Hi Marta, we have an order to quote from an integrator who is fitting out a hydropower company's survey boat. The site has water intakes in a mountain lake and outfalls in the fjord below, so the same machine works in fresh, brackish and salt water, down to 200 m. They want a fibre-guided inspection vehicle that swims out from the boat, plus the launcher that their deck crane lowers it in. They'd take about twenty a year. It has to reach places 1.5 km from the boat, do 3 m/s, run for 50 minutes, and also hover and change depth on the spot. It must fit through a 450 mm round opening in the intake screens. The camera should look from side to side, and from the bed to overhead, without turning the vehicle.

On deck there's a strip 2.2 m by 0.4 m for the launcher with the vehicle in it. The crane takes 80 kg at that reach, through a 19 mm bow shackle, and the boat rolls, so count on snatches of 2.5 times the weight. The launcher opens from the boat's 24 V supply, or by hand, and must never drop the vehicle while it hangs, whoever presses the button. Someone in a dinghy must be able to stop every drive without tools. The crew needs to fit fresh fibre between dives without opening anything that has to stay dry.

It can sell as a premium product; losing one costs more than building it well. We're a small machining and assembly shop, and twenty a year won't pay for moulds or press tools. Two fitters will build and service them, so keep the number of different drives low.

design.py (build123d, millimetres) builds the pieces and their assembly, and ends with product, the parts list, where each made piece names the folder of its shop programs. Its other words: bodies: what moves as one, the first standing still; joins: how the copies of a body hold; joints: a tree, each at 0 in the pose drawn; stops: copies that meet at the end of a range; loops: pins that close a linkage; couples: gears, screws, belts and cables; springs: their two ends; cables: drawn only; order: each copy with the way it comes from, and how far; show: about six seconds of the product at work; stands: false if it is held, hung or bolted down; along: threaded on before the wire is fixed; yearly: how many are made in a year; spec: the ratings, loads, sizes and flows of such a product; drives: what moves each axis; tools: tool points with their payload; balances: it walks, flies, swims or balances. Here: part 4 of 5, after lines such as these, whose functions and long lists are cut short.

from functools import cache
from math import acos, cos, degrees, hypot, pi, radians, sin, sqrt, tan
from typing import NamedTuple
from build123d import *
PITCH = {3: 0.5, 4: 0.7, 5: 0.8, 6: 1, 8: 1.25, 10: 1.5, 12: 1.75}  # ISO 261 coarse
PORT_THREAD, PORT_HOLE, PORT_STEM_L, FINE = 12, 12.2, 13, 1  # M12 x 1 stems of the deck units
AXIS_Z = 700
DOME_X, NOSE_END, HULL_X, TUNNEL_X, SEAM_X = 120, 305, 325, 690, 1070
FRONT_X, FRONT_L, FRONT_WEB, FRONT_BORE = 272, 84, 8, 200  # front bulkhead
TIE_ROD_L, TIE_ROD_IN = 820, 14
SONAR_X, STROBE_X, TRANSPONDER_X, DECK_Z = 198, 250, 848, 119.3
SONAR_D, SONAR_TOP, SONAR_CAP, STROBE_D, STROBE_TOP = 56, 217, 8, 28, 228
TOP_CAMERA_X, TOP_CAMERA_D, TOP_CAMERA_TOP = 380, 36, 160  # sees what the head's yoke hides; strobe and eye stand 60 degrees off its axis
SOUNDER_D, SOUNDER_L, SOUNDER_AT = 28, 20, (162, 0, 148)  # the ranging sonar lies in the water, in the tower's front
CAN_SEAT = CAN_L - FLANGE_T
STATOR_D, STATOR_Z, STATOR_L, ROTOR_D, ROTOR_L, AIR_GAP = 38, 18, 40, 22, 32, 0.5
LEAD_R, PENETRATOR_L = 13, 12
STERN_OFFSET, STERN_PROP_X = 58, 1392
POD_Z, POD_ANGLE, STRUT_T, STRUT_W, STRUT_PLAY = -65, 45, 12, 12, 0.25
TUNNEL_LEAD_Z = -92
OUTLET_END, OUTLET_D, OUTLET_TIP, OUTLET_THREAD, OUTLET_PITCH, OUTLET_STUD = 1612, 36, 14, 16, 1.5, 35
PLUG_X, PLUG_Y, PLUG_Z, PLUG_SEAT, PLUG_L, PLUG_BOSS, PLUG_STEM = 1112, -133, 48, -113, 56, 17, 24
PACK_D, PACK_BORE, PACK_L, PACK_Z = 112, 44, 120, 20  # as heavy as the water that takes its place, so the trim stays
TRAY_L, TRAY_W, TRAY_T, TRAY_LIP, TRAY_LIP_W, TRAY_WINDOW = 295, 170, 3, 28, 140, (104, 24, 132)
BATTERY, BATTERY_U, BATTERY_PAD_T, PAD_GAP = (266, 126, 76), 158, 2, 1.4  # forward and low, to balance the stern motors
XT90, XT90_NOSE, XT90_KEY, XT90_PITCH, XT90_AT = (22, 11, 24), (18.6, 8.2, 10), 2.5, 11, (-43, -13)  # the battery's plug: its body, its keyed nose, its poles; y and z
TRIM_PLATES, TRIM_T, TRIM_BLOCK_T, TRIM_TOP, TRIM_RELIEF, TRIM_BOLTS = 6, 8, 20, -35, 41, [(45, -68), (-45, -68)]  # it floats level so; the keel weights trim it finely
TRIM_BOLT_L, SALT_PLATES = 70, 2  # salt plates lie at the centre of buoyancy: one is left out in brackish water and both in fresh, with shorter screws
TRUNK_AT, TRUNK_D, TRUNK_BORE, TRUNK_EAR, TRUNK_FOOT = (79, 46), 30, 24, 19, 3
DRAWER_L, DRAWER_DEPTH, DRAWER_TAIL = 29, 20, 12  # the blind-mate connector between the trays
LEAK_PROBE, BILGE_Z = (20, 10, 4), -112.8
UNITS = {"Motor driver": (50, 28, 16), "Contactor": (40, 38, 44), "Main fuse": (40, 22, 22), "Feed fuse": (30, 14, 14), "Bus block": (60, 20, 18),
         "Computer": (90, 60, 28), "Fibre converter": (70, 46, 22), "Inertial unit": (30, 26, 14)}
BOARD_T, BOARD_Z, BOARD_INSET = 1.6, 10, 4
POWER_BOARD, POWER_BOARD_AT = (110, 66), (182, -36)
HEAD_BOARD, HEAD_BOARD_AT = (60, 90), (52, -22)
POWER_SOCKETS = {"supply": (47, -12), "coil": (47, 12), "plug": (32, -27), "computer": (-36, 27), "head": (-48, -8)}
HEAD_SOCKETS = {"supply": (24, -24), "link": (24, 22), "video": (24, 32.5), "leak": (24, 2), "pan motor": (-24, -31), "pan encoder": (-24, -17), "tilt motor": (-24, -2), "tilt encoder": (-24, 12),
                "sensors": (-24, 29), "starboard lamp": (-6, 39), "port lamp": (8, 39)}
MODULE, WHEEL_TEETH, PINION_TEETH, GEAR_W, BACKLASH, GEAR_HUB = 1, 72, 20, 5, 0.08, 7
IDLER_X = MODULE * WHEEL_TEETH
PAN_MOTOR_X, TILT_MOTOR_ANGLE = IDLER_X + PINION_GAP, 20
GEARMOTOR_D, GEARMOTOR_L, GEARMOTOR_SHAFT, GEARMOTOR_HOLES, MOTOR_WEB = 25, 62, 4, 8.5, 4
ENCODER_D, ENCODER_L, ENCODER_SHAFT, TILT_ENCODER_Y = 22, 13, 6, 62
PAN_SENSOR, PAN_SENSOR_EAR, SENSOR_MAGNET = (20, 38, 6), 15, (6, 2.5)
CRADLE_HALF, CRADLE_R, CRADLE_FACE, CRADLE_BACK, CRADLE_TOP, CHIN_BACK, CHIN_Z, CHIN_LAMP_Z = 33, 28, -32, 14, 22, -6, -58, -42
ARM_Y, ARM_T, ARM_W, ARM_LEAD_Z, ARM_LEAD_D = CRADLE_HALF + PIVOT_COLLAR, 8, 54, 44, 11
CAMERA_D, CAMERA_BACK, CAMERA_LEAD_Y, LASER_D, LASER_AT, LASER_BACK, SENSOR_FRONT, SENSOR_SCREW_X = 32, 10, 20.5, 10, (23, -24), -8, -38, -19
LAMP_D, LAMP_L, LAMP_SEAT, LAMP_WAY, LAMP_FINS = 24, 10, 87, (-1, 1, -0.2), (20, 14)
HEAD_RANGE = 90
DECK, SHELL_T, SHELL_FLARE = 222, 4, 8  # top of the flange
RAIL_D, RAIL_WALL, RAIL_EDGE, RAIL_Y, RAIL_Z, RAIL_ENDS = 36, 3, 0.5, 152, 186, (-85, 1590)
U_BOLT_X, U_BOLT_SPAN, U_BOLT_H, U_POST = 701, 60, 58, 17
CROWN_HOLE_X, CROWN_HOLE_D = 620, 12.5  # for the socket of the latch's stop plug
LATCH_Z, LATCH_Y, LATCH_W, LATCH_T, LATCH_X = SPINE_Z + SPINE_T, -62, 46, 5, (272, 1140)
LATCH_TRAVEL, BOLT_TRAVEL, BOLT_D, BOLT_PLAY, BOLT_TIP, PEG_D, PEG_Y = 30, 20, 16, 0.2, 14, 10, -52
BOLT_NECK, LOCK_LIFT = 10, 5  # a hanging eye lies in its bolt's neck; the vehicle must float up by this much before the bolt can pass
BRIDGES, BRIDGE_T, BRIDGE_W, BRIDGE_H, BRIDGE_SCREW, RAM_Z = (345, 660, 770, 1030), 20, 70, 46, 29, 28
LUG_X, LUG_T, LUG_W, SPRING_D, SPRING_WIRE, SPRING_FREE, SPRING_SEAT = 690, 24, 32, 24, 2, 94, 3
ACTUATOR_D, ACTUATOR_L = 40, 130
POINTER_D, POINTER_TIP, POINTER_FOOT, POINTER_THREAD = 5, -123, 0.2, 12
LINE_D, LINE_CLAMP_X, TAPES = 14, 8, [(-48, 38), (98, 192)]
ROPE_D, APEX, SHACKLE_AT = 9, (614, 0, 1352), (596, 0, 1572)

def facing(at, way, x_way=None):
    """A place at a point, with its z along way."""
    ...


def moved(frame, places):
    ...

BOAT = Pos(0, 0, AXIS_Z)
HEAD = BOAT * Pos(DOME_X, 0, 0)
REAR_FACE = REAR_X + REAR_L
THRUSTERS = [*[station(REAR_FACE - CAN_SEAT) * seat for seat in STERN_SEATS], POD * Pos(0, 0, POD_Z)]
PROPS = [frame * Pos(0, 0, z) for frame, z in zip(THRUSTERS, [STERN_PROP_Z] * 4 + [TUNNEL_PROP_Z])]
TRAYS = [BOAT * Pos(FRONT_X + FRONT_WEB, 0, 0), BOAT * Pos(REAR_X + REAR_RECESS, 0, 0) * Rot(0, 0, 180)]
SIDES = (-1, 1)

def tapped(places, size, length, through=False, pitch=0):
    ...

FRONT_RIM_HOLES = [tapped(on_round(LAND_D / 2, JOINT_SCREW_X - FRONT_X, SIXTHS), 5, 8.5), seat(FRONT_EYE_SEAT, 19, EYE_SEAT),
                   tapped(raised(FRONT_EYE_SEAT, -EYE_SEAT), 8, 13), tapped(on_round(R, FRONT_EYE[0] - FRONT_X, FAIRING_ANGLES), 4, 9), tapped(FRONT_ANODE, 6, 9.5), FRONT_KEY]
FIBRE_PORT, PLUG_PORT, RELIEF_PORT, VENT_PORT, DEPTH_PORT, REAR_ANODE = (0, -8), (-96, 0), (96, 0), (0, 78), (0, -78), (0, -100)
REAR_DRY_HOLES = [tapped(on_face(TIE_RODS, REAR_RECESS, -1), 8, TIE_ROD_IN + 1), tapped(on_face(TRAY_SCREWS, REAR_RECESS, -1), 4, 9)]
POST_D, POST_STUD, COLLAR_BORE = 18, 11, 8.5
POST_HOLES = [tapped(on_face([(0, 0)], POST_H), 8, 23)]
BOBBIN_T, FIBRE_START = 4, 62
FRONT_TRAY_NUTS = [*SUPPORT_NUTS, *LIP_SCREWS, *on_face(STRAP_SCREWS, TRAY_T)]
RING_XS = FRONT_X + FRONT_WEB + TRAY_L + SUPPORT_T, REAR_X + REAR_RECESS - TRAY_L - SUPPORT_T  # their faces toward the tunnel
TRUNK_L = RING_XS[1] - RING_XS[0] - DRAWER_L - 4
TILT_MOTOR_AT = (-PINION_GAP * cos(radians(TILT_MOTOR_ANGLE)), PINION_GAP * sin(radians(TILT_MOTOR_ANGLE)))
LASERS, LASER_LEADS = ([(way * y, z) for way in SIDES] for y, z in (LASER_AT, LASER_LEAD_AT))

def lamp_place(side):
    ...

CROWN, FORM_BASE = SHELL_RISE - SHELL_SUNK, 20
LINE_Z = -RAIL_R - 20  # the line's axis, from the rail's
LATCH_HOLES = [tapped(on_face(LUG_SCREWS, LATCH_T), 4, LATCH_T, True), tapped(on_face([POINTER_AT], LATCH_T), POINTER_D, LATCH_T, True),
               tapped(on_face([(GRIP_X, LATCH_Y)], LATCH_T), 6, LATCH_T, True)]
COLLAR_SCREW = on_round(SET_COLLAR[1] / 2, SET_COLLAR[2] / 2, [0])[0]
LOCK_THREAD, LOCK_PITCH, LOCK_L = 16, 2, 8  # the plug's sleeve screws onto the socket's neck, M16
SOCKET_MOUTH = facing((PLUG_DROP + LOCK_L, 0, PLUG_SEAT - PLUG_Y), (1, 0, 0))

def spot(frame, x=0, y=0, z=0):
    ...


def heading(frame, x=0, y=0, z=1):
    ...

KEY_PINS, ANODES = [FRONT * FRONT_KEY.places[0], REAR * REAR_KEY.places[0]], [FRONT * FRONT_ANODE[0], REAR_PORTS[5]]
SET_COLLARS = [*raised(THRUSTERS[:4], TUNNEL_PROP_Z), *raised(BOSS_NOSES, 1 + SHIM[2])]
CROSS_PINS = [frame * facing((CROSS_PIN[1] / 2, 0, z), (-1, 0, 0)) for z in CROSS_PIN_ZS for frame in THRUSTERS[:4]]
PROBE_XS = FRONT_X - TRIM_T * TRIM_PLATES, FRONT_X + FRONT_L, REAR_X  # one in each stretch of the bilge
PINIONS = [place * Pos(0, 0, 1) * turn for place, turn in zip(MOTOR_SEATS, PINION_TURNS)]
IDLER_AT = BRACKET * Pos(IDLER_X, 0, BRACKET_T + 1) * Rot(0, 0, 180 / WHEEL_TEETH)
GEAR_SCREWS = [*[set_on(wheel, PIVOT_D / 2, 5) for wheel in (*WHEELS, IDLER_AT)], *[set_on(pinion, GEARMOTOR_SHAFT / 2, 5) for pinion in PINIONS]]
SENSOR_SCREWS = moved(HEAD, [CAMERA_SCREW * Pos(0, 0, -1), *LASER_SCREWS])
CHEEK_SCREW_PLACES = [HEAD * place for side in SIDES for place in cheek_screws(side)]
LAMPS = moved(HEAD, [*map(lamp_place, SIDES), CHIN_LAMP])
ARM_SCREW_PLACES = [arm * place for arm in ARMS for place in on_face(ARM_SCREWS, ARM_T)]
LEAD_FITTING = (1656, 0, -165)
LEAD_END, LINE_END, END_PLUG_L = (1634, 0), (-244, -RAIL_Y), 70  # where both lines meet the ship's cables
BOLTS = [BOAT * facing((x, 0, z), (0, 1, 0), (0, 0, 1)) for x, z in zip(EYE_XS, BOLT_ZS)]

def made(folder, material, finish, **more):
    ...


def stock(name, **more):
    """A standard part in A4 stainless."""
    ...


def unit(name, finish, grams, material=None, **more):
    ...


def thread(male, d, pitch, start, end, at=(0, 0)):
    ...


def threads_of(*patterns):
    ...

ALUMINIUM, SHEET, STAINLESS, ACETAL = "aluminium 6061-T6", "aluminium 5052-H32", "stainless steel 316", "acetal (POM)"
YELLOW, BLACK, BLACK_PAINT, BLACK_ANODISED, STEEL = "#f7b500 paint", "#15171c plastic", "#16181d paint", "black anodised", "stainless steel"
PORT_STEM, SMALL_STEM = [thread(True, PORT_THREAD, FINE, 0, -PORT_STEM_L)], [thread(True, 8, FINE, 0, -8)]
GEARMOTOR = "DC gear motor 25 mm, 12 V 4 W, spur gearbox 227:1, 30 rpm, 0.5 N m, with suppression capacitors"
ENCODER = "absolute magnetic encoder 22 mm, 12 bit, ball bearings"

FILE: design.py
COUPLING = "magnetic coupling 1 N m, nickel-plated neodymium rotors, the inner one sleeved"
DRAWER = "floating blind-mate drawer connector, 60 V: two 50 A, six 15 A, twelve signal and one coaxial contact"
RAM = "subsea linear actuator 24 V 300 N, 30 mm stroke, back-drivable"
PIECES = {
    "Middle hull": made("middle_hull", ALUMINIUM, YELLOW),
    "Tunnel tube": made("tunnel_tube", ALUMINIUM, YELLOW),
    "Dome": made("dome", "acrylic", "#20242c clear"),
    "Nose housing": made("nose_housing", ALUMINIUM, BLACK_PAINT),
    "Front bulkhead": made("front_bulkhead", ALUMINIUM, BLACK_PAINT, threads=threads_of(FRONT_RIM_HOLES[2])),
    "Rear bulkhead": made("rear_bulkhead", ALUMINIUM, BLACK_ANODISED, threads=threads_of(REAR_DRY_HOLES[0])),
    "Hull O-ring": {"bought": "ORING 217x3.5", "material": "rubber NBR"},
    "Dome O-ring": {"bought": "ORING 202x3.5", "material": "rubber NBR"},
    "Dome keeper": made("dome_keeper", "PA12", BLACK_PAINT),
    "Key pin": stock("ISO2338 4x8"),
    "Dome screw": stock("ISO10642 M4x12"),
    "Nose screw": stock("ISO10642 M5x12"),
    "Tie rod": stock(f"ROD M8x{TIE_ROD_L}"),
    "Tie rod nut": stock("ISO7040 M8"),
    "Tunnel grille": made("tunnel_grille", "PA12", BLACK),
    "Lower grille": made("lower_grille", "PA12", BLACK),
    "Grille screw": stock("ISO4762 M3x8"),
    "Tunnel strut": made("tunnel_strut", ALUMINIUM, BLACK_ANODISED),
    "Strut post": made("strut_post", ALUMINIUM, BLACK_ANODISED),
    "Strut screw": stock("ISO4762 M4x20"),
    "Penetrator": unit("potted cable penetrator M8 x 1 with face seal, 300 m", STEEL, 9, STAINLESS, threads=SMALL_STEM),
    "Motor plug": unit("wet-mate inline connector pair, 8 poles, 10 A, 300 m", "black rubber", 12, "rubber CR"),
    "Optical connector": unit("pressure-proof optical bulkhead connector M12 x 1 with face seal, and the fibre pack's plug, 300 m", STEEL, 55, STAINLESS, threads=PORT_STEM),
    "Tail connector": unit("wet-mate bulkhead connector M12 x 1 with face seal, 4 poles, 5 A, and its plug, 300 m", "black rubber", 40, STAINLESS, threads=PORT_STEM),
    "Relief valve": unit("pressure relief valve M12 x 1 with face seal, opens at 0.2 bar, 300 m", STEEL, 30, STAINLESS, threads=PORT_STEM),
    "Anode": unit("zinc anode 18 x 22 on an M6 stud", "zinc", 42, "zinc", threads=[thread(True, 6, PITCH[6], 0, -8)]),
    "Vent plug": unit("vacuum test and vent plug M8 x 1 with O-ring", STEEL, 9, STAINLESS, threads=SMALL_STEM),
    "Depth sensor": unit("depth and temperature sensor 30 bar, M8 x 1, with face seal", STEEL, 15, STAINLESS, threads=SMALL_STEM),
    "Top fairing": made("top_fairing", "PA12", BLACK_PAINT),
    "Fairing screw": stock("ISO7380 M4x20"),
    "Scanning sonar": unit("scanning sonar 700 kHz, 12 V 4 W, 750 m, with face seal and a wet-mate port for a ranging sonar", BLACK, 330, threads=PORT_STEM),
    "Strobe": unit("LED strobe 12 V 1 W, 300 m, with face seal", "#e4e6ee plastic", 90, threads=PORT_STEM),
    "Transponder": unit("positioning transponder 12 V 2 W, 300 m, with face seal", BLACK, 60, threads=PORT_STEM),
    "Top camera": unit("network camera with LED lamp, 12 V 5 W, at least 80 degrees of view in water both ways, 300 m, with face seal", BLACK, 60, threads=PORT_STEM),
    "Stem nut": stock("ISO4035 M12x1"),
    "Blister": made("blister", "PA12", BLACK_PAINT),
    "Eye post": made("eye_post", STAINLESS, STEEL, threads=[thread(True, 8, PITCH[8], -2.5, -POST_STUD), *threads_of(*POST_HOLES)]),
    "Eye collar": made("eye_collar", STAINLESS, STEEL),
    "Lifting eye": unit("eye bolt DIN 580 M8 x 20, A4", STEEL, 55, STAINLESS, threads=[thread(True, 8, PITCH[8], 0, -20)]),
    "Motor can": made("motor_can", ALUMINIUM, BLACK_ANODISED),
    "Motor stator": unit("frameless brushless motor stator 38 x 40, 38 V 200 W, 0.45 N m, with Hall sensors", "copper", 210),
    "Motor rotor": unit("frameless brushless motor rotor 22 x 32, 8 poles", "nickel", 78),
    "Motor shaft": made("motor_shaft", "stainless steel 303", STEEL),
    "Motor bearing inner": {"bought": "BEARING 696"},
    "Motor bearing outer": {"bought": "BEARING 696"},
    "Bearing shield": made("bearing_shield", ALUMINIUM, "aluminium"),
    "Coupling cup": made("coupling_cup", "stainless steel 430", STEEL),
    "Cup screw": stock("ISO4026 M3x5"),
    "Driving magnet": unit(COUPLING, "nickel", 46),
    "Driven magnet": unit(COUPLING, STEEL, 34),
    "Sealing can": made("sealing_can", "titanium grade 2", "titanium"),
    "Sealing can O-ring": {"bought": "ORING 36x2", "material": "rubber NBR"},
    "Motor can O-ring": {"bought": "ORING 43x2", "material": "rubber NBR"},
    "Thruster cap": made("thruster_cap", ALUMINIUM, BLACK_ANODISED),
    "Shaft bush": unit("flanged plastic plain bearing 8 x 10 x 10, for use under water", "#3a3a3a plastic", 1, ACETAL),
    "Cap screw": stock("ISO4762 M3x12"),
    "Thruster screw": stock("ISO4762 M3x20"),
    "Stub shaft": made("stub_shaft", STAINLESS, STEEL),
    "Shaft sleeve": made("shaft_sleeve", "PA12", "white plastic"),
    "Cross pin": stock("ISO2338 3x16"),
    "Set collar": unit("set collar DIN 705 A 8, A4", STEEL, 9, STAINLESS, threads=threads_of(tapped([COLLAR_SCREW], 4, 4))),
    "Collar screw": stock("ISO4026 M4x4"),
    "Stern shaft": made("stern_shaft", STAINLESS, STEEL),
    "Tunnel shaft": made("tunnel_shaft", STAINLESS, STEEL),
    "Drive pin": stock("ISO2338 2x14"),
    "Thrust washer": unit("shim washer DIN 988 8 x 14 x 1, A4", STEEL, 0.8, STAINLESS),
    "Right-hand propeller": made("right_propeller", "PA12", "#d9d6cc plastic"),
    "Left-hand propeller": made("left_propeller", "PA12", "#d9d6cc plastic"),
    "Tunnel propeller": made("tunnel_propeller", "PA12", "#d9d6cc plastic"),
    "Propeller washer": stock("ISO7089 M6"),
    "Propeller nut": stock("ISO7040 M6"),
    "Tail cone": made("tail_cone", "PA12", YELLOW),
    "Cone screw": stock("ISO10642 M5x12"),
    "Stern hub": made("stern_hub", "PA12", BLACK),
    "Hub insert": made("hub_insert", STAINLESS, STEEL, threads=[thread(False, OUTLET_THREAD, OUTLET_PITCH, 0, -OUTLET_STUD)]),
    "Fin": made("fin", "ASA", BLACK),
    "Keel fin": made("keel_fin", "ASA", BLACK),
    "Fin strip": made("fin_strip", STAINLESS, STEEL),
    "Fin screw": stock("TAPPING 2.9x13"),
    "Keel weight": made("keel_weight", STAINLESS, STEEL),
    "Keel screw": stock("ISO7380 M4x20"),
    "Keel nut": stock("ISO10511 M4"),
    "Guard ring": made("guard_ring", "PA12", BLACK),
    "Outlet tube": made("outlet_tube", ACETAL, BLACK, threads=[thread(True, OUTLET_THREAD, OUTLET_PITCH, -3, -OUTLET_STUD)]),
    "Outlet sleeve": unit("rubber cable sleeve 5 x 8.4 x 15", "black rubber", 0.6, "rubber EPDM"),
    "Fibre bobbin": made("fibre_bobbin", "PA12", "white plastic"),
    "Fibre pack": unit("precision-wound pack of 2 km optical fibre in a neutrally buoyant 0.75 mm jacket", "#e0c040 plastic", 1000),
    "Fibre shroud": made("fibre_shroud", "PA12", "white plastic"),
    "Shroud screw": stock("ISO4762 M4x35"),
    "Lead fitting": unit("inline fibre-optic connector", STEEL, 12, STAINLESS),
    "Fibre connector": unit("expanded-beam fibre-optic plug, to the ship's console", BLACK, 20),
    "Plug socket": unit("wet-mate elbow socket, M12 x 1: two poles for the charger, and a potted reed switch for the stop loop", "black rubber", 35,
                        threads=[thread(True, PORT_THREAD, FINE, 0, -PLUG_STEM), {"male": True, "d": LOCK_THREAD, "pitch": LOCK_PITCH, "from": spot(SOCKET_MOUTH, z=-LOCK_L), "to": spot(SOCKET_MOUTH)}]),
    "Stop plug": unit("blanking plug with an acetal locking sleeve M16, whose magnet closes the stop loop: on switch and emergency stop", "#d81e1e plastic", 20, "rubber CR",
                      threads=[thread(False, LOCK_THREAD, LOCK_PITCH, 0, LOCK_L)]),
    "Front tray": made("front_tray", SHEET, "aluminium"),
    "Rear tray": made("rear_tray", SHEET, "aluminium"),
    "Clinch nut": {"bought": "CLINCH M4"},
    "Front tray screw": stock("ISO4762 M4x14"),
    "Rear tray screw": stock("ISO4762 M4x10"),
    "Support ring": made("support_ring", ACETAL, "white plastic"),
    "Support screw": stock("ISO4762 M4x14"),
    "Cable trunk": made("cable_trunk", "PA12", "white plastic"),
    "Trunk plug": unit(f"plug of a {DRAWER}", BLACK, 30),
    "Trunk socket": unit(f"socket of a {DRAWER}", BLACK, 35),
    "Trunk screw": stock("TAPPING 2.9x9.5"),
    "Battery pad": made("battery_pad", "foam", "black foam"),
    "Battery": unit("lithium iron phosphate battery 38.4 V 15 Ah, with management board, protection, thermistor, a power socket and a fused, diode-blocked charge port", "#2456a6 plastic", 5300),
    "Battery plug": unit("XT90 power connector, 45 A, 90 A at peak, keyed, anti-spark", "#e8c020 plastic", 12, "PA6 V0"),
    "Battery crate": made("battery_crate", SHEET, "aluminium"),
    "Crate screw": stock("ISO4762 M4x8"),
    "Trim plate": made("trim_plate", STAINLESS, STEEL),
    "Trim block": made("trim_block", STAINLESS, STEEL),
    "Trim bolt": stock(f"ISO4762 M8x{TRIM_BOLT_L}"),
    "Plate screw": stock("ISO4762 M8x25"),
    "Plate insert": {"bought": "INSERT M8x8"},
    "Motor driver": unit("brushless motor driver 48 V 15 A, CAN, Hall inputs", "#a02020 paint", 45),
    "Fibre converter": unit("fibre converter with video encoder, 12 V 5 W", "aluminium", 110),
    "Bus block": unit("terminal block with brass bus bars for power and CAN, 60 V 60 A, a 15 A fuse on each way out", "#707070 plastic", 60),
    "Contactor": unit("main contactor 60 V 50 A, coil 12 V 2 W", BLACK, 130),
    "Main fuse": unit("fuse 58 V 40 A in its holder", BLACK, 35),
    "Feed fuse": unit("fuse 58 V 3 A in its holder", BLACK, 12),
    "Computer": unit("control computer 12 V 8 W, with two Ethernet ports, CAN and serial ports", "aluminium", 220),
    "Inertial unit": unit("inertial unit with compass, 5 V 0.5 W", "#d86a10 paint", 25),
    "Unit screw": stock("ISO7380 M3x6"),
    "Leak sensor": unit("leak sensor, self-adhesive", "#2f7d3a plastic", 2),
    "Standoff": {"bought": "STANDOFF M3x10"},
    "Power board": made("power_board", "FR4", "green"),
    "Head board": made("head_board", "FR4", "green"),
    "Board screw": stock("ISO7380 M3x6"),
    "Head bracket": made("head_bracket", ALUMINIUM, BLACK_ANODISED),
    "Bracket screw": stock("ISO4762 M5x20"),
    "Yoke bar": made("yoke_bar", ALUMINIUM, BLACK_ANODISED),
    "Port arm": made("port_arm", ALUMINIUM, BLACK_ANODISED),
    "Drive arm": made("drive_arm", ALUMINIUM, BLACK_ANODISED),
    "Arm screw": stock("ISO4762 M4x16"),
    "Grommet": unit("nylon cable grommet for a hole of 11", BLACK, 0.3, "PA6"),
    "Head pivot": made("head_pivot", "stainless steel 303", STEEL),
    "Head bearing inner": {"bought": "BEARING 6800"},
    "Head bearing outer": {"bought": "BEARING 6800"},
    "Stop pin": stock("ISO2338 4x16"),
    "Head wheel": made("head_wheel", "brass C360", "brass"),
    "Pan idler": made("pan_idler", ACETAL, "white plastic"),
    "Idler shaft": made("idler_shaft", "stainless steel 303", STEEL),
    "Sensor magnet": unit("encoder magnet 6 x 2.5, magnetised across", "nickel", 0.5),
    "Pan sensor": unit("absolute magnetic encoder module without bearings, 5 V, 12 bit", BLACK, 6),
    "Head pinion": made("head_pinion", "stainless steel 303", STEEL),
    "Gear screw": stock("ISO4026 M3x5"),
    "Head gearmotor": unit(GEARMOTOR, STEEL, 95, threads=[thread(False, 3, PITCH[3], 0, -6, (0, side * GEARMOTOR_HOLES)) for side in SIDES]),
    "Gearmotor shaft": unit(GEARMOTOR, STEEL, 3),
    "Gearmotor screw": stock("ISO10642 M3x8"),
    "Head encoder": unit(ENCODER, "aluminium", 12),
    "Encoder shaft": unit(ENCODER, STEEL, 4),
    "Encoder screw": stock("ISO7380 M3x8"),
    "Sensor cradle": made("sensor_cradle", ALUMINIUM, BLACK_ANODISED),
    "Camera": unit("low-light camera 12 V 2 W, with lens, and ports for a lamp and two lasers", BLACK, 70),
    "Laser pointer": unit("laser module 5 V 5 mW, green", "brass", 10),
    "Head sonar": unit("ranging sonar 1 MHz, 12 V 1 W, potted, 300 m", BLACK, 35),
    "Sensor screw": stock("ISO4026 M5x5"),
    "Port cheek": made("port_cheek", "PA12", BLACK),
    "Starboard cheek": made("starboard_cheek", "PA12", BLACK),
    "Cheek screw": stock("ISO4762 M3x10"),
    "Lamp": unit("LED lamp module 12 V 3 W, on its heat sink", "#f2eccf plastic", 18),
    "Launcher shell": made("launcher_shell", "ASA", "#f7b500 plastic"),
    "Stern hoop": made("stern_hoop", "ASA", "#171b26 plastic"),
    "Clamp strip": made("clamp_strip", STAINLESS, STEEL),
    "Hoop screw": stock("ISO7380 M6x20"),
    "Hoop nut": stock("ISO7040 M6"),
    "Port rail": made("port_rail", ALUMINIUM, BLACK_PAINT),
    "Starboard rail": made("starboard_rail", ALUMINIUM, BLACK_PAINT),
    "Rail plug": unit("ribbed tube plug 36", BLACK, 6, "HDPE"),
    "Cross member": made("cross_member", ALUMINIUM, BLACK_ANODISED),
    "Rail screw": stock("ISO4762 M6x16"),
    "Rail spacer": made("rail_spacer", "PA12", BLACK),
    "Shell bolt": stock("ISO4762 M6x30"),
    "Shell washer": unit("thick washer DIN 7349 M6, A4", STEEL, 4.6, STAINLESS),
    "Dome nut": stock("DIN1587 M6"),
    "Front bridle bolt": stock("ISO4762 M8x30"),
    "Rear bridle bolt": stock("ISO4762 M8x35"),
    "Bridle eye": unit("eye nut DIN 582 M8, A4", STEEL, 45, STAINLESS, threads=[thread(False, 8, PITCH[8], 0, 8)]),
    "Saddle": made("saddle", "PVC", "#303236 plastic"),
    "Saddle pad": made("saddle_pad", "foam", "black foam"),
    "Saddle screw": stock("ISO4762 M6x40"),
    "Stern block": made("stern_block", ACETAL, "#cbbfae plastic"),
    "Block hanger": made("block_hanger", ACETAL, BLACK),
    "Block screw": stock("ISO4762 M6x90"),
    "Line plug": unit("sealed cable plug, 4 poles, to the ship's 24 V latch control", BLACK, 60),
    "Line clamp": made("line_clamp", "PA12", BLACK),
    "Clamp bolt": stock("ISO4762 M6x50"),
    "Clamp nut": stock("ISO7040 M6"),
    "Line screw": stock("ISO4762 M4x20"),
    "Line nut": stock("ISO10511 M4"),
    "Short tape wrap": unit("cloth tape, silver", "#b9c0cc plastic", 2, "fabric"),
    "Long tape wrap": unit("cloth tape, silver", "#b9c0cc plastic", 9, "fabric"),
    "U-bolt": unit("U-bolt M8 x 60, A4", STEEL, 70, STAINLESS, threads=[thread(True, 8, PITCH[8], 12, -18, (side * U_BOLT_SPAN / 2, 0)) for side in SIDES]),
    "U-bolt washer": unit("large washer ISO 7093 M8, A4", STEEL, 6.3, STAINLESS),
    "U-bolt nut": stock("ISO4032 M8"),
    "U-bolt post": made("u_bolt_post", ALUMINIUM, BLACK_ANODISED),
    "Post screw": stock("ISO4762 M6x20"),
    "Bridle": unit("braided polyester cord, rope 9 mm, 15 kN", "#8b8984 fabric", 480, "rope"),
    "Shackle": unit("bow shackle 19 mm, painted, with screw pin", "#3b3f4a paint", 1000, "steel C45"),
    "Recovery line": unit("braided polyester cord, rope 9 mm, 15 kN", "#77756f fabric", 200, "rope"),
    "Hank tape wrap": unit("cloth tape, silver", "#c9ced8 plastic", 3, "fabric"),
    "Latch spine": made("latch_spine", ALUMINIUM, BLACK_ANODISED),
    "Spine screw": stock("ISO4762 M6x20"),
    "Front fork": made("front_fork", ALUMINIUM, BLACK_ANODISED),
    "Rear fork": made("rear_fork", ALUMINIUM, BLACK_ANODISED),
    "Fork screw": stock("ISO4762 M6x20"),
    "Guide pin": stock("ISO2338 8x45"),
    "Latch bolt": made("latch_bolt", STAINLESS, STEEL),
    "Front peg": stock("ISO2338 10x50"),
    "Rear peg": stock("ISO2338 10x90"),
    "Latch bar": made("latch_bar", STAINLESS, STEEL, threads=threads_of(LATCH_HOLES[1])),
    "Latch grip": made("block_hanger", ACETAL, BLACK),
    "Grip washer": unit("large washer ISO 7093 M6, A4", STEEL, 2.8, STAINLESS),
    "Grip screw": stock("ISO4762 M6x55"),
    "Latch bridge": made("latch_bridge", ALUMINIUM, BLACK_ANODISED),
    "Bridge screw": stock("ISO4762 M5x55"),
    "Latch lug": made("latch_lug", ALUMINIUM, BLACK_ANODISED),
    "Lug screw": stock("ISO4762 M4x45"),
    "Latch spring": made("latch_spring", "stainless spring steel 301", STEEL),
    "Latch actuator": unit(RAM, BLACK, 480, threads=[thread(True, 16, 1.5, SPRING_SEAT, BRIDGE_T - 1)]),
    "Actuator rod": unit(RAM, STEEL, 30, threads=[thread(True, 6, 1, LUG_X - LUG_T / 2 - BRIDGES[1] + BRIDGE_T / 2, LUG_X - LUG_T / 2 - BRIDGES[1] + BRIDGE_T / 2 + 12)]),
    "Latch pointer": made("latch_pointer", STAINLESS, STEEL, threads=[thread(True, POINTER_D, PITCH[POINTER_D], POINTER_FOOT, POINTER_FOOT + POINTER_THREAD)]),
    "Pointer nut": stock("ISO4032 M5"),
}


def copies(name, *numbers):
    return [f"{name}-{n}" for n in numbers]


def run(name, last, first=1):
    return copies(name, *range(first, last + 1))


def share(name, k, count):
    """The k-th lot of count copies."""
    return run(name, k * count, (k - 1) * count + 1)


def numbered(k, *names):
    return [f"{name}-{k}" for name in names]


def joined(kind, firsts, seconds):
    """Pairs in turn; a single second takes them all."""
    return [[a, b, kind] for a, b in zip(firsts, seconds * (len(firsts) if len(seconds) == 1 else 1))]


def aboard(x, y=0, z=0):
    return spot(BOAT, x, y, z)


PROPELLERS = ["upper starboard propeller", "upper port propeller", "lower port propeller", "lower starboard propeller", "tunnel propeller"]
SHAFTS = [*run("Stub shaft", 4), "Tunnel shaft-1"]
BLADES = ["Right-hand propeller-1", "Left-hand propeller-1", "Right-hand propeller-2", "Left-hand propeller-2", "Tunnel propeller-1"]
FIVE = range(1, 6)
FORE, AFT, PORT, STARBOARD, ABOVE, BELOW = [-1, 0, 0], [1, 0, 0], [0, -1, 0], [0, 1, 0], [0, 0, 1], [0, 0, -1]
LATCH_PIECES = [*numbered(1, "Latch bar", "Latch lug", "Actuator rod", "Latch pointer", "Pointer nut", "Latch grip", "Grip washer", "Grip screw"), *run("Lug screw", 2)]
CROSS_BOLTS = {"front bolt": ["Latch bolt-1", "Front peg-1"], "rear bolt": ["Latch bolt-2", "Rear peg-1"]}
LAUNCHER_COUNTS = {
    "Launcher shell": 1, "Stern hoop": 1, "Clamp strip": 2, "Hoop screw": 6, "Hoop nut": 6, "Port rail": 1, "Starboard rail": 1, "Rail plug": 4, "Cross member": 6,
    "Rail screw": 12, "Rail spacer": 12, "Line screw": 1, "Line nut": 1,
    "Shell bolt": 8, "Shell washer": 8, "Dome nut": 8, "Front bridle bolt": 2, "Rear bridle bolt": 2, "Bridle eye": 4, "Saddle": 2, "Saddle pad": 2, "Saddle screw": 4, "Stern block": 1,
    "Block hanger": 2, "Block screw": 2, "Line clamp": 1, "Clamp bolt": 1, "Clamp nut": 1, "Short tape wrap": 1, "Long tape wrap": 1, "U-bolt": 1, "U-bolt washer": 4,
    "U-bolt nut": 2, "U-bolt post": 2, "Post screw": 2, "Guide pin": 2, "Bridle": 1, "Shackle": 1, "Recovery line": 1, "Hank tape wrap": 1, "Latch spine": 1, "Spine screw": 6, "Front fork": 1, "Rear fork": 1, "Fork screw": 6,
    "Latch bridge": 4, "Bridge screw": 8, "Latch spring": 1, "Latch actuator": 1}


def collar(k):
    return [f"Thrust washer-{k + 5}", *numbered(k, "Set collar", "Collar screw")]


def stern_line(k):
    return [*collar(k), *collar(k + 4), *numbered(k, "Stern shaft", "Shaft sleeve"), *copies("Cross pin", k, k + 4)]


BODIES = {
    "hull": ["Middle hull-1"],
    **{name: [*numbered(k, "Motor rotor", "Motor shaft", "Coupling cup", "Cup screw", "Driving magnet", "Driven magnet", "Drive pin", "Thrust washer", "Propeller washer", "Propeller nut"),
              *share("Motor bearing inner", k, 2), SHAFTS[k - 1], BLADES[k - 1], *stern_line(k) * (k < 5)] for k, name in zip(FIVE, PROPELLERS)},
    "yoke": [*numbered(1, "Yoke bar", "Port arm", "Drive arm", "Head pivot", "Stop pin", "Head wheel", "Gear screw", "Port cheek", "Starboard cheek"), *run("Arm screw", 4),
             *run("Head bearing inner", 2), *run("Head bearing outer", 4, 3), "Head gearmotor-2", "Head encoder-1", *run("Gearmotor screw", 4, 3), *run("Cheek screw", 4), *run("Lamp", 2),
             *run("Grommet", 2)],
    "cradle": [*numbered(1, "Sensor cradle", "Camera", "Encoder shaft"), "Lamp-3", *run("Laser pointer", 2), *run("Sensor screw", 3), *run("Head pivot", 3, 2), *run("Head bearing inner", 4, 3),
               *numbered(2, "Stop pin", "Head wheel", "Gear screw")],
    "pan idler": [*numbered(1, "Pan idler", "Idler shaft", "Sensor magnet"), *run("Head bearing inner", 6, 5), "Gear screw-3"],
    "pan pinion": [*numbered(1, "Head pinion", "Gearmotor shaft"), "Gear screw-4"],
    "tilt pinion": [*numbered(2, "Head pinion", "Gearmotor shaft"), "Gear screw-5"],
    "launcher": [*[copy for name, count in LAUNCHER_COUNTS.items() for copy in run(name, count)], *numbered(2, "Plug socket", "Stop plug"), "Stem nut-6"],
    "latch": LATCH_PIECES,
    **CROSS_BOLTS,
}

# Screws in tapped metal are set in medium thread lock, those that touch ASA or acrylic have a dry locking patch; neither is listed
# The tilt encoder, the lamps and the ranging sonar are bedded in silicone, which peels; the shackle's pin is screwed through the bridle's strop, not knotted
# A motor's upper bearing and its shield are set in a medium retaining compound, which a puller frees; the lower bearing floats.
# A drive pin slides in its shaft and is shut in by the propeller's hub.
# The tunnel is TIG-welded at each mouth with 5356 rod: a root pass, then the bevel is filled and dressed flush.
JOINS = [
    ["Tunnel tube-1", "Middle hull-1", "weld"], ["Blister-1", "Middle hull-1", "glue"], ["Stern hub-1", "Tail cone-1", "glue"], ["Hub insert-1", "Stern hub-1", "glue"],
    *joined("press", run("Stop plug", 2), run("Plug socket", 2)), ["Head sonar-1", "Top fairing-1", "glue"], *joined("press", run("Key pin", 2), ["Front bulkhead-1", "Rear bulkhead-1"]),
    *joined("press", run("Cross pin", 8), run("Stub shaft", 4) + run("Stern shaft", 4)), *joined("glue", run("Trunk plug", 2), run("Cable trunk", 2)),
    *joined("glue", [*run("Fin", 3), "Keel fin-1"], ["Tail cone-1"]),
    *joined("glue", run("Motor stator", 5), run("Motor can", 5)), *joined("glue", run("Bearing shield", 5), run("Motor can", 5)),
    *joined("glue", run("Motor bearing outer", 10)[1::2], run("Bearing shield", 5)),
    *joined("glue", run("Motor rotor", 5), run("Motor shaft", 5)), *joined("glue", run("Driving magnet", 5), run("Coupling cup", 5)), *joined("glue", run("Driven magnet", 5), SHAFTS),
    *[join for k in FIVE for join in (*joined("press", share("Motor bearing inner", k, 2), [f"Motor shaft-{k}"]), *joined("press", share("Shaft bush", k, 2), [f"Thruster cap-{k}"]))],
    *joined("press", run("Shaft bush", 18, 11), ["Stern hub-1"]), ["Fibre pack-1", "Fibre bobbin-1", "glue"],
    *joined("glue", run("Leak sensor", 3), [f"Trim plate-{TRIM_PLATES}", "Front bulkhead-1", "Rear bulkhead-1"]),
    ["Battery pad-1", "Front tray-1", "glue"], ["Battery plug-1", "Battery-1", "press"], *joined("press", run("Standoff", 8) + run("Clinch nut", 8), ["Front tray-1"]),
    *joined("press", run("Clinch nut", 10, 9), ["Rear tray-1"]), *joined("press", run("Plate insert", 2), ["Support ring-1"]), ["Outlet sleeve-1", "Outlet tube-1", "press"],
    *joined("press", run("Head pivot", 3), ["Yoke bar-1", "Sensor cradle-1", "Sensor cradle-1"]), *joined("press", run("Stop pin", 2), ["Yoke bar-1", "Sensor cradle-1"]),
    *joined("press", run("Head bearing inner", 6), copies("Head pivot", 1, 1, 2, 3) + 2 * ["Idler shaft-1"]), ["Sensor magnet-1", "Idler shaft-1", "glue"],
    *joined("press", run("Head bearing outer", 6), [*2 * ["Head bracket-1"], "Port arm-1", "Drive arm-1", *2 * ["Head bracket-1"]]),
    *joined("press", run("Grommet", 2), ["Port arm-1", "Drive arm-1"]), ["Head encoder-1", "Port cheek-1", "glue"], ["Encoder shaft-1", "Head pivot-2", "glue"],
    *joined("glue", run("Lamp", 3), ["Port cheek-1", "Starboard cheek-1", "Sensor cradle-1"]), *joined("press", run("Guide pin", 2), ["Latch spine-1"]),
    *joined("press", run("Rail plug", 4), 2 * ["Port rail-1"] + 2 * ["Starboard rail-1"]), *joined("glue", run("Saddle pad", 2), run("Saddle", 2)), *[[peg, bolt, "press"] for bolt, peg in CROSS_BOLTS.values()],
    *joined("glue", ["Short tape wrap-1", "Long tape wrap-1"], ["Port rail-1"]), ["Hank tape wrap-1", "Recovery line-1", "glue"], ["Recovery line-1", "U-bolt-1", "tie"],
    *[["Bridle-1", copy, "tie"] for copy in (*run("Bridle eye", 4), "Shackle-1")],
]


def hinge(name, on, moves, frame, **more):
    return {"name": name, "type": "hinge", "on": on, "moves": moves, "at": spot(frame), "axis": heading(frame), **more}


def slide(name, on, moves, at, axis, travel, start=0, **more):
    return {"name": name, "type": "slide", "on": on, "moves": moves, "at": at, "axis": axis, "range": [start, travel], **more}


# A hanging eye lies 3 deep behind its bolt's shoulder, which neither actuator nor hand can pull through it: the latch opens only once the vehicle floats, or stands in its chocks.
# The vehicle is recovered by its two eyes. On deck the launcher is lowered onto it, while a hand holds the bar's grip aft.
LIFT = 320
JOINTS = [
    hinge("pan", "hull", "yoke", HEAD, range=[-HEAD_RANGE, HEAD_RANGE]), hinge("tilt", "yoke", "cradle", HEAD * facing((0, 0, 0), STARBOARD), range=[-HEAD_RANGE, HEAD_RANGE]),
    hinge("pan idler", "hull", "pan idler", IDLER_AT), hinge("pan pinion", "hull", "pan pinion", PINIONS[0]), hinge("tilt pinion", "yoke", "tilt pinion", PINIONS[1]),
    *[hinge(name, "hull", name, place) for name, place in zip(PROPELLERS, PROPS)],
    slide("release", "hull", "launcher", aboard(TUNNEL_X, 0, RAIL_Z), ABOVE, LIFT, -LOCK_LIFT, comes_out=True, holds_by="load", after={"latch": LATCH_TRAVEL}),
    slide("latch", "launcher", "latch", aboard(LUG_X, LATCH_Y, LATCH_Z + LATCH_T / 2), AFT, LATCH_TRAVEL, after={"release": -LOCK_LIFT}),
    *[slide(name, "launcher", name, spot(place), PORT, BOLT_TRAVEL) for name, place in zip(CROSS_BOLTS, BOLTS)],
]
HEAD_RATIO = WHEEL_TEETH / PINION_TEETH


# ---------------------------------------------------------------- cables
def cable(d, finish, *corners, body="hull", radius=0):
    """Straight runs between corners, bent at three diameters. A body's name among the corners hands the cable on to that body."""
    points, bodies = [], []
    for corner in corners:
        if isinstance(corner, str):
            body = corner
        else:
            points.append(Vector(aboard(*corner)))
            bodies.append(body)
    ways = [(b - a).normalized() for a, b in zip(points, points[1:])]
    through = [(bodies[0], points[0], ways[0])]
    for on, point, before, after in zip(bodies[1:], points[1:], ways, ways[1:]):
        back = (radius or 3.05 * d) * tan(radians(before.get_angle(after)) / 2)
        through += [(on, point - before * back, before), (on, point + after * back, after)] if back > 0.3 else [(on, point, after)]
    through.append((bodies[-1], points[-1], ways[-1]))
    return {"d": d, "finish": finish, "through": [[on, list(point), list(way)] for on, point, way in through]}


def over(z, start, *between, end):
    """Up from one terminal, along at height z, and down onto another."""
    return [start, *[(x, y, z) for x, y, *_ in (start, *between, end)], end]


def top_of(name, x, y):
    return x, y, TRAY_T + UNITS[name][2]


def socket(board_at, sockets, name, pin):
    """pin: how far to starboard of the socket's middle."""
    return FRONT_X + FRONT_WEB + board_at[0] + sockets[name][0], board_at[1] + sockets[name][1] + pin, BOARD_Z + BOARD_T


def on_power(name, pin=0):
    return socket(POWER_BOARD_AT, POWER_SOCKETS, name, pin)


def on_head(name, pin=0):
    return socket(HEAD_BOARD_AT, HEAD_SOCKETS, name, pin)


def from_way(name, y, z, pin=0):
    """From the front bulkhead's port way to a socket of the head board."""
    x, side, top = on_head(name)
    return [(FRONT_X - 10, y, z), (FRONT_X + 18, y, z), (x + pin, side, z), (x + pin, side, top)]


def to_yoke(name, k, d, finish, *corners, pin=0):
    """Seven leads twist side by side in the hollow pan pivot."""
    dx, dy = 1.9 * cos(2 * pi * k / 7), 1.9 * sin(2 * pi * k / 7)
    outside = [(DOME_X + dx, dy, 95 + k / 4), (DOME_X + 56, -26 + 2 * k, 93), (DOME_X + 110, -42 + 2 * k, 92)]
    inside = [(DOME_X + dx, dy, 70), (DOME_X + dx, dy, 46), *[c if isinstance(c, str) else (DOME_X + c[0], c[1], c[2]) for c in corners]]
    return cable(d, finish, *from_way(name, -50 + 2.6 * k, 62, pin)[::-1], *outside[::-1], "yoke", *inside)


def to_lamp(name, k, side, pin):
    way, finish = lamp_place(side), RED if pin > 0 else BLACK_LEAD
    return to_yoke(name, k, 1.2, finish, (-2.5, side * 34, ARM_LEAD_Z + pin), (-2.5, side * 60, ARM_LEAD_Z + pin), (-38 + pin, side * 60, 12 + pin), spot(way, pin, z=-LAMP_FINS[1] - 8),
                   spot(way, pin, z=-LAMP_FINS[1]), pin=pin)


def in_cradle(finish, *corners):
    return cable(1, finish, *[(DOME_X + x, y, z) for x, y, z in corners], body="cradle")


def across(side, k, d, finish, fore, aft):
    """From the front tray to a trunk's socket, and from its plug through the trunk to the rear tray; six lie side by side.

    A corner with only its x lies in line with the trunk.
    """
    lane = side * (TRUNK_AT[0] + 7 * cos(k * pi / 3)), TRUNK_AT[1] + 7 * sin(k * pi / 3)
    runs = [*fore, RING_XS[0] - DRAWER_TAIL], [RING_XS[1] - TRUNK_L + DRAWER_TAIL, *aft]
    return [cable(d, finish, *[corner if isinstance(corner, tuple) else (corner, *lane) for corner in corners]) for corners in runs]


def up(terminal, z):
    return terminal, (*terminal[:2], z)


def down(terminal, z):
    return up(terminal, z)[::-1]


def from_battery(start, x, z):
    """Aft out of the support ring's slot, and up to go forward through its window."""
    return start, (x, *start[1:]), (x, start[1], z)


def battery_pole(sign, rise=0):
    return BATTERY_END + XT90[2], XT90_AT[0] + sign * XT90_PITCH / 2, XT90_AT[1] + rise


def from_probe(k, way):
    return (PROBE_XS[k] + way * LEAK_PROBE[2] / 2, 0, BILGE_Z + LEAK_PROBE[1])


RED, BLACK_LEAD, GREY, YELLOW_LEAD, BLUE = "#c0281e rubber", "black rubber", "#6a6d72 rubber", "#e0b800 rubber", "#2f66b0 rubber"
LEAD_AT, STATOR_X, STEM_END = STERN_OFFSET - LEAD_R / sqrt(2), REAR_FACE - CAN_SEAT + STATOR_Z, DECK_Z - PORT_STEM_L
BATTERY_END = FRONT_X + FRONT_WEB + BATTERY_U + BATTERY[0] / 2
LAMP_BACK, PACK_X = CRADLE_FACE + LAMP_L + LAMP_FINS[1], REAR_FACE + PACK_Z + BOBBIN_T
POD_LEAD = TUNNEL_X + LEAD_R * cos(radians(POD_ANGLE)), LEAD_R * sin(radians(POD_ANGLE))
# Rails
#   38.4 V, 18 A at 690 W: one 15 Ah pack, its 45 A plug, and the 40 A main fuse beside it. Through a trunk's two 50 A contacts, the contactor and the bus block
#   to five drivers, 5 A each and 10 A at peak. The optical connector passes only the glass fibre.
#   Each driver's way out of the bus block has a 15 A fuse.
#   38.4 V, 1.7 A: from the main fuse through the 3 A feed fuse to the power board, and straight back to the minus pole of the pack's plug.
#   Stop loop, 1 mA: the plug's magnet closes a potted reed, which enables both converters. Unscrewing the plug drops both 12 V rails and with them the contactor.
#   43.8 V, 5 A: from a charger in the stop plug's socket, through the bus block, to the pack's diode-blocked charge port. No pole in the sea is live.
#   12 V, 3 A: contactor coil and computer; the computer's ports feed the fibre converter, both sonars, strobe, transponder, top camera, depth sensor and inertial unit.
#   12 V, 2 A: head board, which makes 5 V for its controller, the encoders and the leak sensors.
#   24 V, 2 A: from the ship, down the launcher's line, to the latch actuator.
#   Latch stop loop, 1 mA: the line's other two cores leave it at a potted splice for the reed under the launcher's stop plug. Unscrewing the plug makes the ship's
#   latch control cut the 24 V aboard. This socket's charging poles stay unwired.
# Drives and inputs
#   Each thruster motor: its own driver on the CAN bus; one cable holds three phases and the Hall leads. A lost link stops the drivers.
#   Pan and tilt motors: the head board's two bridges. Pan and tilt encoders, and the three leak sensors in parallel: its inputs. Cheek lamps: its switch.
#   Camera, lasers and chin lamp: its sensor socket. The video goes on by a coaxial lead to the fibre converter's encoder.
#   Top camera: the computer's second Ethernet port, and on by the computer's own link to the fibre converter.
# Power crosses between the trays in the port trunk, signals in the starboard one; their connectors mate as the tie rods draw the hull shut.
# On the two boards, sockets of one series and pin count have one pin-out, so that no swapped lead does harm.
# Cables are drawn taut and without the small plugs at boards and units. The leads of the tunnel's motor, the transponder, the top camera, the nose's deck units and the tail have a loop of slack to be unplugged by; that of the launcher's stop plug has one to lift the cover by
CABLES = [
    cable(5, RED, *from_battery(battery_pole(1), 611, 56), *down(top_of("Main fuse", 552, battery_pole(1)[1]), 56)),
    *across(-1, 3, 5, RED, [top_of("Main fuse", 546, -62), 546], [792, (809, -40, 70), *down(top_of("Contactor", 809, 22), 70)]),
    *across(-1, 4, 5, BLACK_LEAD, [*from_battery(battery_pole(-1), 611, 68), (525, -50, 68), 525], [800, *down(top_of("Bus block", 847, -24), 48)]),
    *across(-1, 2, 4, BLACK_LEAD, [*up(top_of("Motor driver", 542, 6), 50), (510, -50, 58), 530], [810, *down(top_of("Bus block", 857, -18), 58)]),
    *across(-1, 1, 2.5, BLACK_LEAD, [*up(on_power("coil"), 66), 520], [785, (798, -30, 80), *down(top_of("Contactor", 798, 32), 80)]),
    *across(-1, 0, 3, BLACK_LEAD, [*up(on_power("plug"), 40), 514], [830, *down(top_of("Bus block", 852, -28), 38)]),
    *across(-1, 5, 3, BLACK_LEAD, [*from_battery((BATTERY_END, -57, XT90_AT[1]), 600, 76), (538, -57, 76), 538], [820, *down(top_of("Bus block", 852, -10), 38)]),
    *across(1, 3, 2.5, GREY, [*up(top_of("Computer", 501, 30), 46), 530], [835, *down(top_of("Bus block", 852, 14), 46)]),
    *across(1, 2, 4, BLUE, [*up(top_of("Computer", 501, 60), 52), 530], [830, (880, 30, 76), *down(top_of("Fibre converter", 1000, 20), 76)]),
    *across(1, 4, 2.5, GREY, [*up(top_of("Computer", 501, 50), 41), 530], [790, (820, 97, 20), (820, 97, -35), (870, 60, -70), (965, *DEPTH_PORT), (REAR_FACE - 8, *DEPTH_PORT)]),
    *across(1, 1, 2.8, BLACK_LEAD, [*up(on_head("video"), 66), (480, 70, 66), 530], [840, (890, 20, 82), *down(top_of("Fibre converter", 1008, 10), 82)]),
    *across(1, 5, 1.8, GREY, [*up(on_head("leak", 4), 50), (420, 76, 50), 530], [790, (812, 100, 20), (812, 100, -30), (900, 40, -94), *down(from_probe(2, -1), -94)]),
    cable(5, RED, *over(66, top_of("Contactor", 814, 42), end=top_of("Bus block", 847, 24))),
    *[cable(4, BLACK_LEAD, *over(38, top_of("Bus block", 857, side * a), end=top_of("Motor driver", 888, side * b))) for side in SIDES for a, b in ((24, 51), (12, 17))],
    *[cable(5, BLACK_LEAD, (STATOR_X, side * LEAD_AT, LEAD_AT), (926, side * LEAD_AT, LEAD_AT), top_of("Motor driver", 926, side * LEAD_AT)) for side in SIDES],
    *[cable(5, BLACK_LEAD, (STATOR_X, side * LEAD_AT, -LEAD_AT), (957, side * LEAD_AT, -LEAD_AT), (957, side * 22, 40), (924, side * 17, 40), top_of("Motor driver", 924, side * 17)) for side in SIDES],
    cable(5, BLACK_LEAD, *up(top_of("Motor driver", 542, 30), 48), (603, 0, 48), (603, 0, TUNNEL_LEAD_Z), (TUNNEL_X - 12, 0, TUNNEL_LEAD_Z), (*POD_LEAD, TUNNEL_LEAD_Z), (*POD_LEAD, POD_Z + STATOR_Z)),
    cable(2, RED, *over(34, top_of("Main fuse", 548, -52), end=top_of("Feed fuse", 530, -58))),
    cable(2, RED, *over(34, top_of("Feed fuse", 530, -40), end=on_power("supply", -2))),
    cable(2, BLACK_LEAD, *from_battery(battery_pole(-1, 3.7), 602, 42), *down(on_power("supply", 2), 42)),
    cable(4, BLACK_LEAD, *up(top_of("Bus block", 857, 0), 52), (925, -96, 46), (975, *PLUG_PORT), (1150, *PLUG_PORT), (1150, -74, 22), (PLUG_X, -74, 22), (PLUG_X, -74, PLUG_Z), (PLUG_X, PLUG_SEAT + PLUG_STEM, PLUG_Z)),
    cable(3, BLACK_LEAD, *over(44, on_power("computer"), end=top_of("Computer", 423, 12))),
    cable(3, BLACK_LEAD, *over(36, on_power("head"), end=on_head("supply"))),
    cable(3, GREY, *over(44, on_head("link"), end=top_of("Computer", 423, 28))),
    cable(2.5, GREY, *over(40, top_of("Inertial unit", 338, 46), end=top_of("Computer", 423, 44))),
    cable(2.5, GREY, *up(top_of("Computer", 501, 40), 74), (580, 52, 74), (690, 66, 72), (768, 52, 74), (TRANSPONDER_X, 0, 90), (TRANSPONDER_X, 0, STEM_END)),
    cable(2.5, BLACK_LEAD, SOUNDER_AT, (SONAR_X - SONAR_D / 2, 0, SOUNDER_AT[2])),
    cable(2.5, GREY, (TOP_CAMERA_X, 0, STEM_END), (TOP_CAMERA_X, 0, 86), (423, 20, 86), top_of("Computer", 423, 20)),
    cable(2.5, GREY, (SONAR_X, 0, STEM_END), (SONAR_X, 0, 96), (236, 40, 92), (262, 46, 58), (423, 60, 58), top_of("Computer", 423, 60)),
    *[cable(1.5, finish, (STROBE_X + k, 0, STEM_END), (STROBE_X + k, 0, 98), (254 + k, 36, 88), (258 + k, 38 - k, 58 + k), (423 - k, 52, 58 + k), top_of("Computer", 423 - k, 52))
      for k, finish in ((-1, RED), (1, BLACK_LEAD))],
    cable(1.8, GREY, *up(from_probe(0, -1), -15), (292, 0, -15), (292, -76, -15), (306, -93, -10), (306, -93, 32), *down(on_head("leak", -4), 32)),
    cable(1.8, GREY, *up(from_probe(1, 1), -94), (396, -58, -88), (410, -98, -36), (396, -98, 28), *down(on_head("leak"), 28)),
    cable(1.8, GREY, (DOME_X + PAN_MOTOR_X, 0, 10), (DOME_X + PAN_MOTOR_X, 0, 0), (252, -46, 0), (252, -46, 54), *from_way("pan motor", -46, 54)[1:]),
    cable(1.8, GREY, (DOME_X + IDLER_X + PAN_SENSOR[0] / 2, 0, 59), (210, 0, 59), (226, -30, 56), *from_way("pan encoder", -38, 54)),
    to_yoke("tilt motor", 0, 1.8, GREY, (20, -12, 46), (-TILT_MOTOR_AT[0], -31, 40), (-TILT_MOTOR_AT[0], -31, TILT_MOTOR_AT[1]), (-TILT_MOTOR_AT[0], -21, TILT_MOTOR_AT[1])),
    to_yoke("sensors", 2, 1.8, GREY, (1, 34, ARM_LEAD_Z), (1, 68, ARM_LEAD_Z), (0, 68, 0), "cradle", (0, 40, 0), (0, CAMERA_LEAD_Y, 0), (22, CAMERA_LEAD_Y, 0), (22, 4, 0), (CAMERA_BACK, 4, 0)),
    to_lamp("starboard lamp", 1, 1, 1), to_lamp("starboard lamp", 3, 1, -1), to_lamp("port lamp", 4, -1, -1), to_lamp("port lamp", 6, -1, 1),
    to_yoke("tilt encoder", 5, 1.8, GREY, (1, -34, ARM_LEAD_Z), (1, -70, ARM_LEAD_Z), (0, -82, 25), (0, -82, 0), (0, -TILT_ENCODER_Y - ENCODER_L, 0)),
    *[in_cradle(GREY, (LASER_BACK, y, z), (18, y, z), (20, y / 3, -4), (CAMERA_BACK, y / 3, -4)) for y, z in LASER_LEADS],
    *[in_cradle(finish, (LAMP_BACK, y, CHIN_LAMP_Z + 6), (-2, y, CHIN_LAMP_Z + 6), (17, y, -27), (19, y, -8), (CAMERA_BACK, y, -8)) for y, finish in ((-1, RED), (1, BLACK_LEAD))],
    cable(1.5, YELLOW_LEAD, (REAR_FACE + FIBRE_START, 0, -PACK_BORE / 2), (REAR_FACE + FIBRE_START, *FIBRE_PORT), (972, *FIBRE_PORT), (972, 0, 40), (998, 0, 40), top_of("Fibre converter", 998, 0)),
    cable(1, YELLOW_LEAD, (PACK_X + PACK_L, 0, 38), (1250, 0, 34), (1300, 0, 0), (1590, 0, 0), radius=25),
    cable(5, YELLOW_LEAD, (1590, 0, 0), (1648, 0, 0), (LEAD_FITTING[0], 0, -90), (LEAD_FITTING[0], 0, -220), (LEAD_END[0], 0, -560), (*LEAD_END, END_PLUG_L - AXIS_Z), radius=36),
    cable(LINE_D, YELLOW_LEAD, (*LINE_END, END_PLUG_L - AXIS_Z), (*LINE_END, -600), "launcher", (-222, -RAIL_Y, -480), (-182, -RAIL_Y, -189), (-132, -RAIL_Y, 10), (-82, -RAIL_Y, RAIL_Z + LINE_Z), (18, -RAIL_Y, RAIL_Z + LINE_Z),
          (100, -108, RAIL_Z), (180, -116, 206), (340, -116, 206), (392, -112, LATCH_Z + RAM_Z), (452, LATCH_Y, LATCH_Z + RAM_Z), (BRIDGES[1] - BRIDGE_T / 2 - ACTUATOR_L - 14, LATCH_Y, LATCH_Z + RAM_Z), radius=60),
    cable(3, BLACK_LEAD, (CROWN_HOLE_X, 0, DECK + CROWN - PLUG_STEM), (CROWN_HOLE_X, 0, 320), (490, LATCH_Y, 320), (490, LATCH_Y, LATCH_Z + RAM_Z + LINE_D / 2), body="launcher"),
    cable(ROPE_D, "#8b8984 fabric", (844, 0, 432), (1189, 100, 520), body="launcher"),  # the recovery line's free end
]


# ---------------------------------------------------------------- order of assembly
def put(names, way=None, travel=0, **more):
    return {"put": names if isinstance(names, list) else [names], **({"from": way, "travel": travel} if way else {}), **more}


def put_each(names, places, travel):
    """Each along the z of its place."""
    return [put(name, heading(place), travel) for name, place in zip(names, places)]


def group(name, *steps):
    return {"group": name, "steps": list(steps)}


def bearing(name, n):
    return [f"{name} bearing inner-{n}", f"{name} bearing outer-{n}"]


def thruster(k):
    out, back = heading(THRUSTERS[k - 1]), heading(THRUSTERS[k - 1], z=-1)
    can, stator, rotor, spindle, shield, cup, screw = numbered(k, "Motor can", "Motor stator", "Motor rotor", "Motor shaft", "Bearing shield", "Coupling cup", "Cup screw")
    return [
        group(f"rotor {k}", put(spindle), put(rotor, out, 70), put(bearing("Motor", 2 * k - 1), back, 10), put(bearing("Motor", 2 * k), out, 25), put(shield, out, 25), put(cup, out, 15),
              put(screw, heading(THRUSTERS[k - 1], 1, 0, 0), 20), put(f"Driving magnet-{k}", out, 25)),
        group(f"sealing can {k}", put(f"Sealing can-{k}"), put(f"Sealing can O-ring-{k}", back, 35)),
        group(f"shaft {k}", put(SHAFTS[k - 1]), put(f"Driven magnet-{k}", back, 30)),
        group(f"cap {k}", put(f"Thruster cap-{k}"), put(f"Shaft bush-{2 * k - 1}", back, 15), put(f"Shaft bush-{2 * k}", out, 15)),
        group(f"thruster {k}", put(can), put(f"Motor can O-ring-{k}", back, 105), put(f"Penetrator-{k}", back, 15), put(stator, out, 100),
              put(f"@rotor {k}", out, 115), put(f"@sealing can {k}", out, 40), put(f"@shaft {k}", out, 40), put(f"@cap {k}", out, 70), put(share("Cap screw", k, 3), out, 20),
              *[put(collar(k)[0], out, 30), put(f"@collar {k}", out, 30), put(f"Cross pin-{k}", heading(CROSS_PINS[k - 1]), 20)] * (k < 5))]


def collar_group(k):
    return group(f"collar {k}", put(f"Set collar-{k}"), put(f"Collar screw-{k}", heading(SET_COLLARS[k - 1], 1, 0, 0), 8))


def shaft_group(k):
    return group(f"stern shaft {k}", put(f"Stern shaft-{k}"), put(f"Shaft sleeve-{k}", FORE, 20), put(f"Cross pin-{k + 4}", heading(CROSS_PINS[k + 3]), 20))


def shaft_steps(k):
    """The shaft goes in through the cone, and takes up its collar and washer on the way to the boss."""
    outward = heading(THRUSTERS[k - 1], -1, 0, 0)
    return [put(collar(k + 4)[0], outward, 25), put(f"@collar {k + 4}", outward, 25), put(f"@stern shaft {k}", FORE, 370), *propeller_steps(k)]


def propeller_steps(k):
    out = heading(PROPS[k - 1])
    return [put(f"Thrust washer-{k}", out, 35), put(f"Drive pin-{k}", heading(PROPS[k - 1], -1, 0, 0), 16), put(BLADES[k - 1], out, 40), put(f"Propeller washer-{k}", out, 20), put(f"Propeller nut-{k}", out, 20)]


def support_steps(k):
    way = heading(TRAYS[k - 1], 1, 0, 0)
    return [put(f"Support ring-{k}", way, 20), put(share("Support screw", k, 2), way, 20)]


HEAD_STEPS = [
    group("port arm", put("Port arm-1"), put(bearing("Head", 3), STARBOARD, 10), put("Grommet-1", STARBOARD, 12)),
    group("drive arm", put("Drive arm-1"), put(bearing("Head", 4), PORT, 10), put("Grommet-2", PORT, 12), put(numbered(2, "Head gearmotor", "Gearmotor shaft"), PORT, 25), put(run("Gearmotor screw", 4, 3), STARBOARD, 15)),
    group("yoke bar", put("Yoke bar-1"), put("Head pivot-1", ABOVE, 15), put("Stop pin-1", ABOVE, 15)),
    group("port cheek", put("Port cheek-1"), put(numbered(1, "Head encoder", "Encoder shaft"), STARBOARD, 35), *put_each(["Lamp-1"], LAMPS, 35)),
    group("starboard cheek", put("Starboard cheek-1"), *put_each(["Lamp-2"], LAMPS[1:], 35)),
    group("idler shaft", put("Idler shaft-1"), put("Sensor magnet-1", BELOW, 8)),
    group("bracket", put("Head bracket-1"), *[put(bearing("Head", k), ABOVE, 15) for k in (1, 2, 5, 6)], put("@idler shaft", BELOW, 30), put("Pan sensor-1", BELOW, 10),
          put(run("Encoder screw", 2), BELOW, 12), put(numbered(1, "Head gearmotor", "Gearmotor shaft"), BELOW, 30), put(run("Gearmotor screw", 2), ABOVE, 15)),
    group("head", put("Sensor cradle-1"), put("Head pivot-2", PORT, 15), put("Head pivot-3", STARBOARD, 15), put("Stop pin-2", PORT, 15),
          put(["Camera-1", "Lamp-3", *run("Laser pointer", 2)], FORE, 50), *put_each(run("Sensor screw", 3), SENSOR_SCREWS, 12),
          put("@port arm", PORT, 35), put("@drive arm", STARBOARD, 90), put("@yoke bar", ABOVE, 20), *put_each(run("Arm screw", 4), ARM_SCREW_PLACES, 20),
          put("Head wheel-2", STARBOARD, 20), put("Head pinion-2", STARBOARD, 20), *put_each(copies("Gear screw", 2, 5), GEAR_SCREWS[1::3], 12),
          put("@port cheek", PORT, 30), put("@starboard cheek", STARBOARD, 30), *put_each(run("Cheek screw", 4), CHEEK_SCREW_PLACES, 50),
          put("@bracket", ABOVE, 70), put("Head wheel-1", ABOVE, 20), put("Gear screw-1", heading(GEAR_SCREWS[0]), 12), put("Pan idler-1", ABOVE, 20), put("Gear screw-3", heading(GEAR_SCREWS[2]), 12),
          put("Head pinion-1", ABOVE, 20), put("Gear screw-4", heading(GEAR_SCREWS[3]), 12)),
]
VEHICLE_STEPS = [
    *[collar_group(k) for k in range(1, 9)], *[step for k in FIVE for step in thruster(k)], *[shaft_group(k) for k in FIVE[:4]], *HEAD_STEPS,
    group("tunnel drive", put("Lower grille-1"), put(run("Strut post", 2), ABOVE, 10), put(run("Strut screw", 4, 3), BELOW, 30), put("Tunnel strut-1", ABOVE, 10), put(run("Strut screw", 2), ABOVE, 25),
          put("@thruster 5", ABOVE, 130), put(share("Thruster screw", 5, 3), ABOVE, 25), *propeller_steps(5), put("Motor plug-1", FORE, 60)),
    group("rear tray", put("Rear tray-1"), put(run("Clinch nut", 10, 9), AFT, 5), put("Fibre converter-1", ABOVE, 20), put(share("Unit screw", 5, 2), ABOVE, 15)),
    group("pack", put("Fibre bobbin-1"), put("Fibre pack-1", AFT, 135)),
    *[group(f"trunk {k}", put(f"Cable trunk-{k}"), put(f"Trunk plug-{k}", FORE, 20)) for k in (1, 2)],
    group("stern", put("Rear bulkhead-1"), *put_each(["Key pin-2"], KEY_PINS[1:], 10), put(run("Hull O-ring", 6, 5), FORE, 25), put("Leak sensor-3", FORE, 10),
          put(numbered(1, "Optical connector", "Tail connector", "Relief valve", "Vent plug", "Depth sensor") + ["Anode-2"], AFT, 20),
          put("@rear tray", FORE, 40), put(run("Rear tray screw", 2), path=[[-35, 0, 0], [0, 0, 110]]), put([*run("Motor driver", 4), "Bus block-1", "Contactor-1"], ABOVE, 50),
          put([*run("Unit screw", 8), *run("Unit screw", 14, 11)], ABOVE, 15), *support_steps(2), put(["@trunk 1", "@trunk 2"], FORE, 15), put(run("Trunk screw", 4), FORE, 15),
          put([f"@thruster {k}" for k in FIVE[:4]], AFT, 130), put(run("Thruster screw", 12), AFT, 25),
          put("@pack", AFT, 50), put("Fibre shroud-1", AFT, 160), put(run("Shroud screw", 2), AFT, 40), put(run("Tie rod", 4), FORE, 320)),
    group("front tray", put("Front tray-1"), *put_each(run("Clinch nut", 8), moved(TRAYS[0], FRONT_TRAY_NUTS), 5), put(run("Standoff", 8), BELOW, 15),
          put(["Motor driver-5", *numbered(1, "Power board", "Head board", "Inertial unit", "Computer", "Main fuse", "Feed fuse")], ABOVE, 40),
          put([*run("Board screw", 8), *run("Unit screw", 24, 15)], ABOVE, 40), put("Battery pad-1", BELOW, 10), put("Battery-1", BELOW, 40), put("Battery crate-1", BELOW, 100),
          put(run("Crate screw", 4), BELOW, 15), *support_steps(1), put([*run("Trunk socket", 2), *run("Plate insert", 2)], AFT, 20),
          *[put(copy, AFT, 20) for copy in run("Trim plate", TRIM_PLATES + SALT_PLATES, TRIM_PLATES + 1)], put([*run("Trunk screw", 8, 5), *run("Plate screw", 2)], AFT, 30),
          put("Battery plug-1", AFT, 30)),
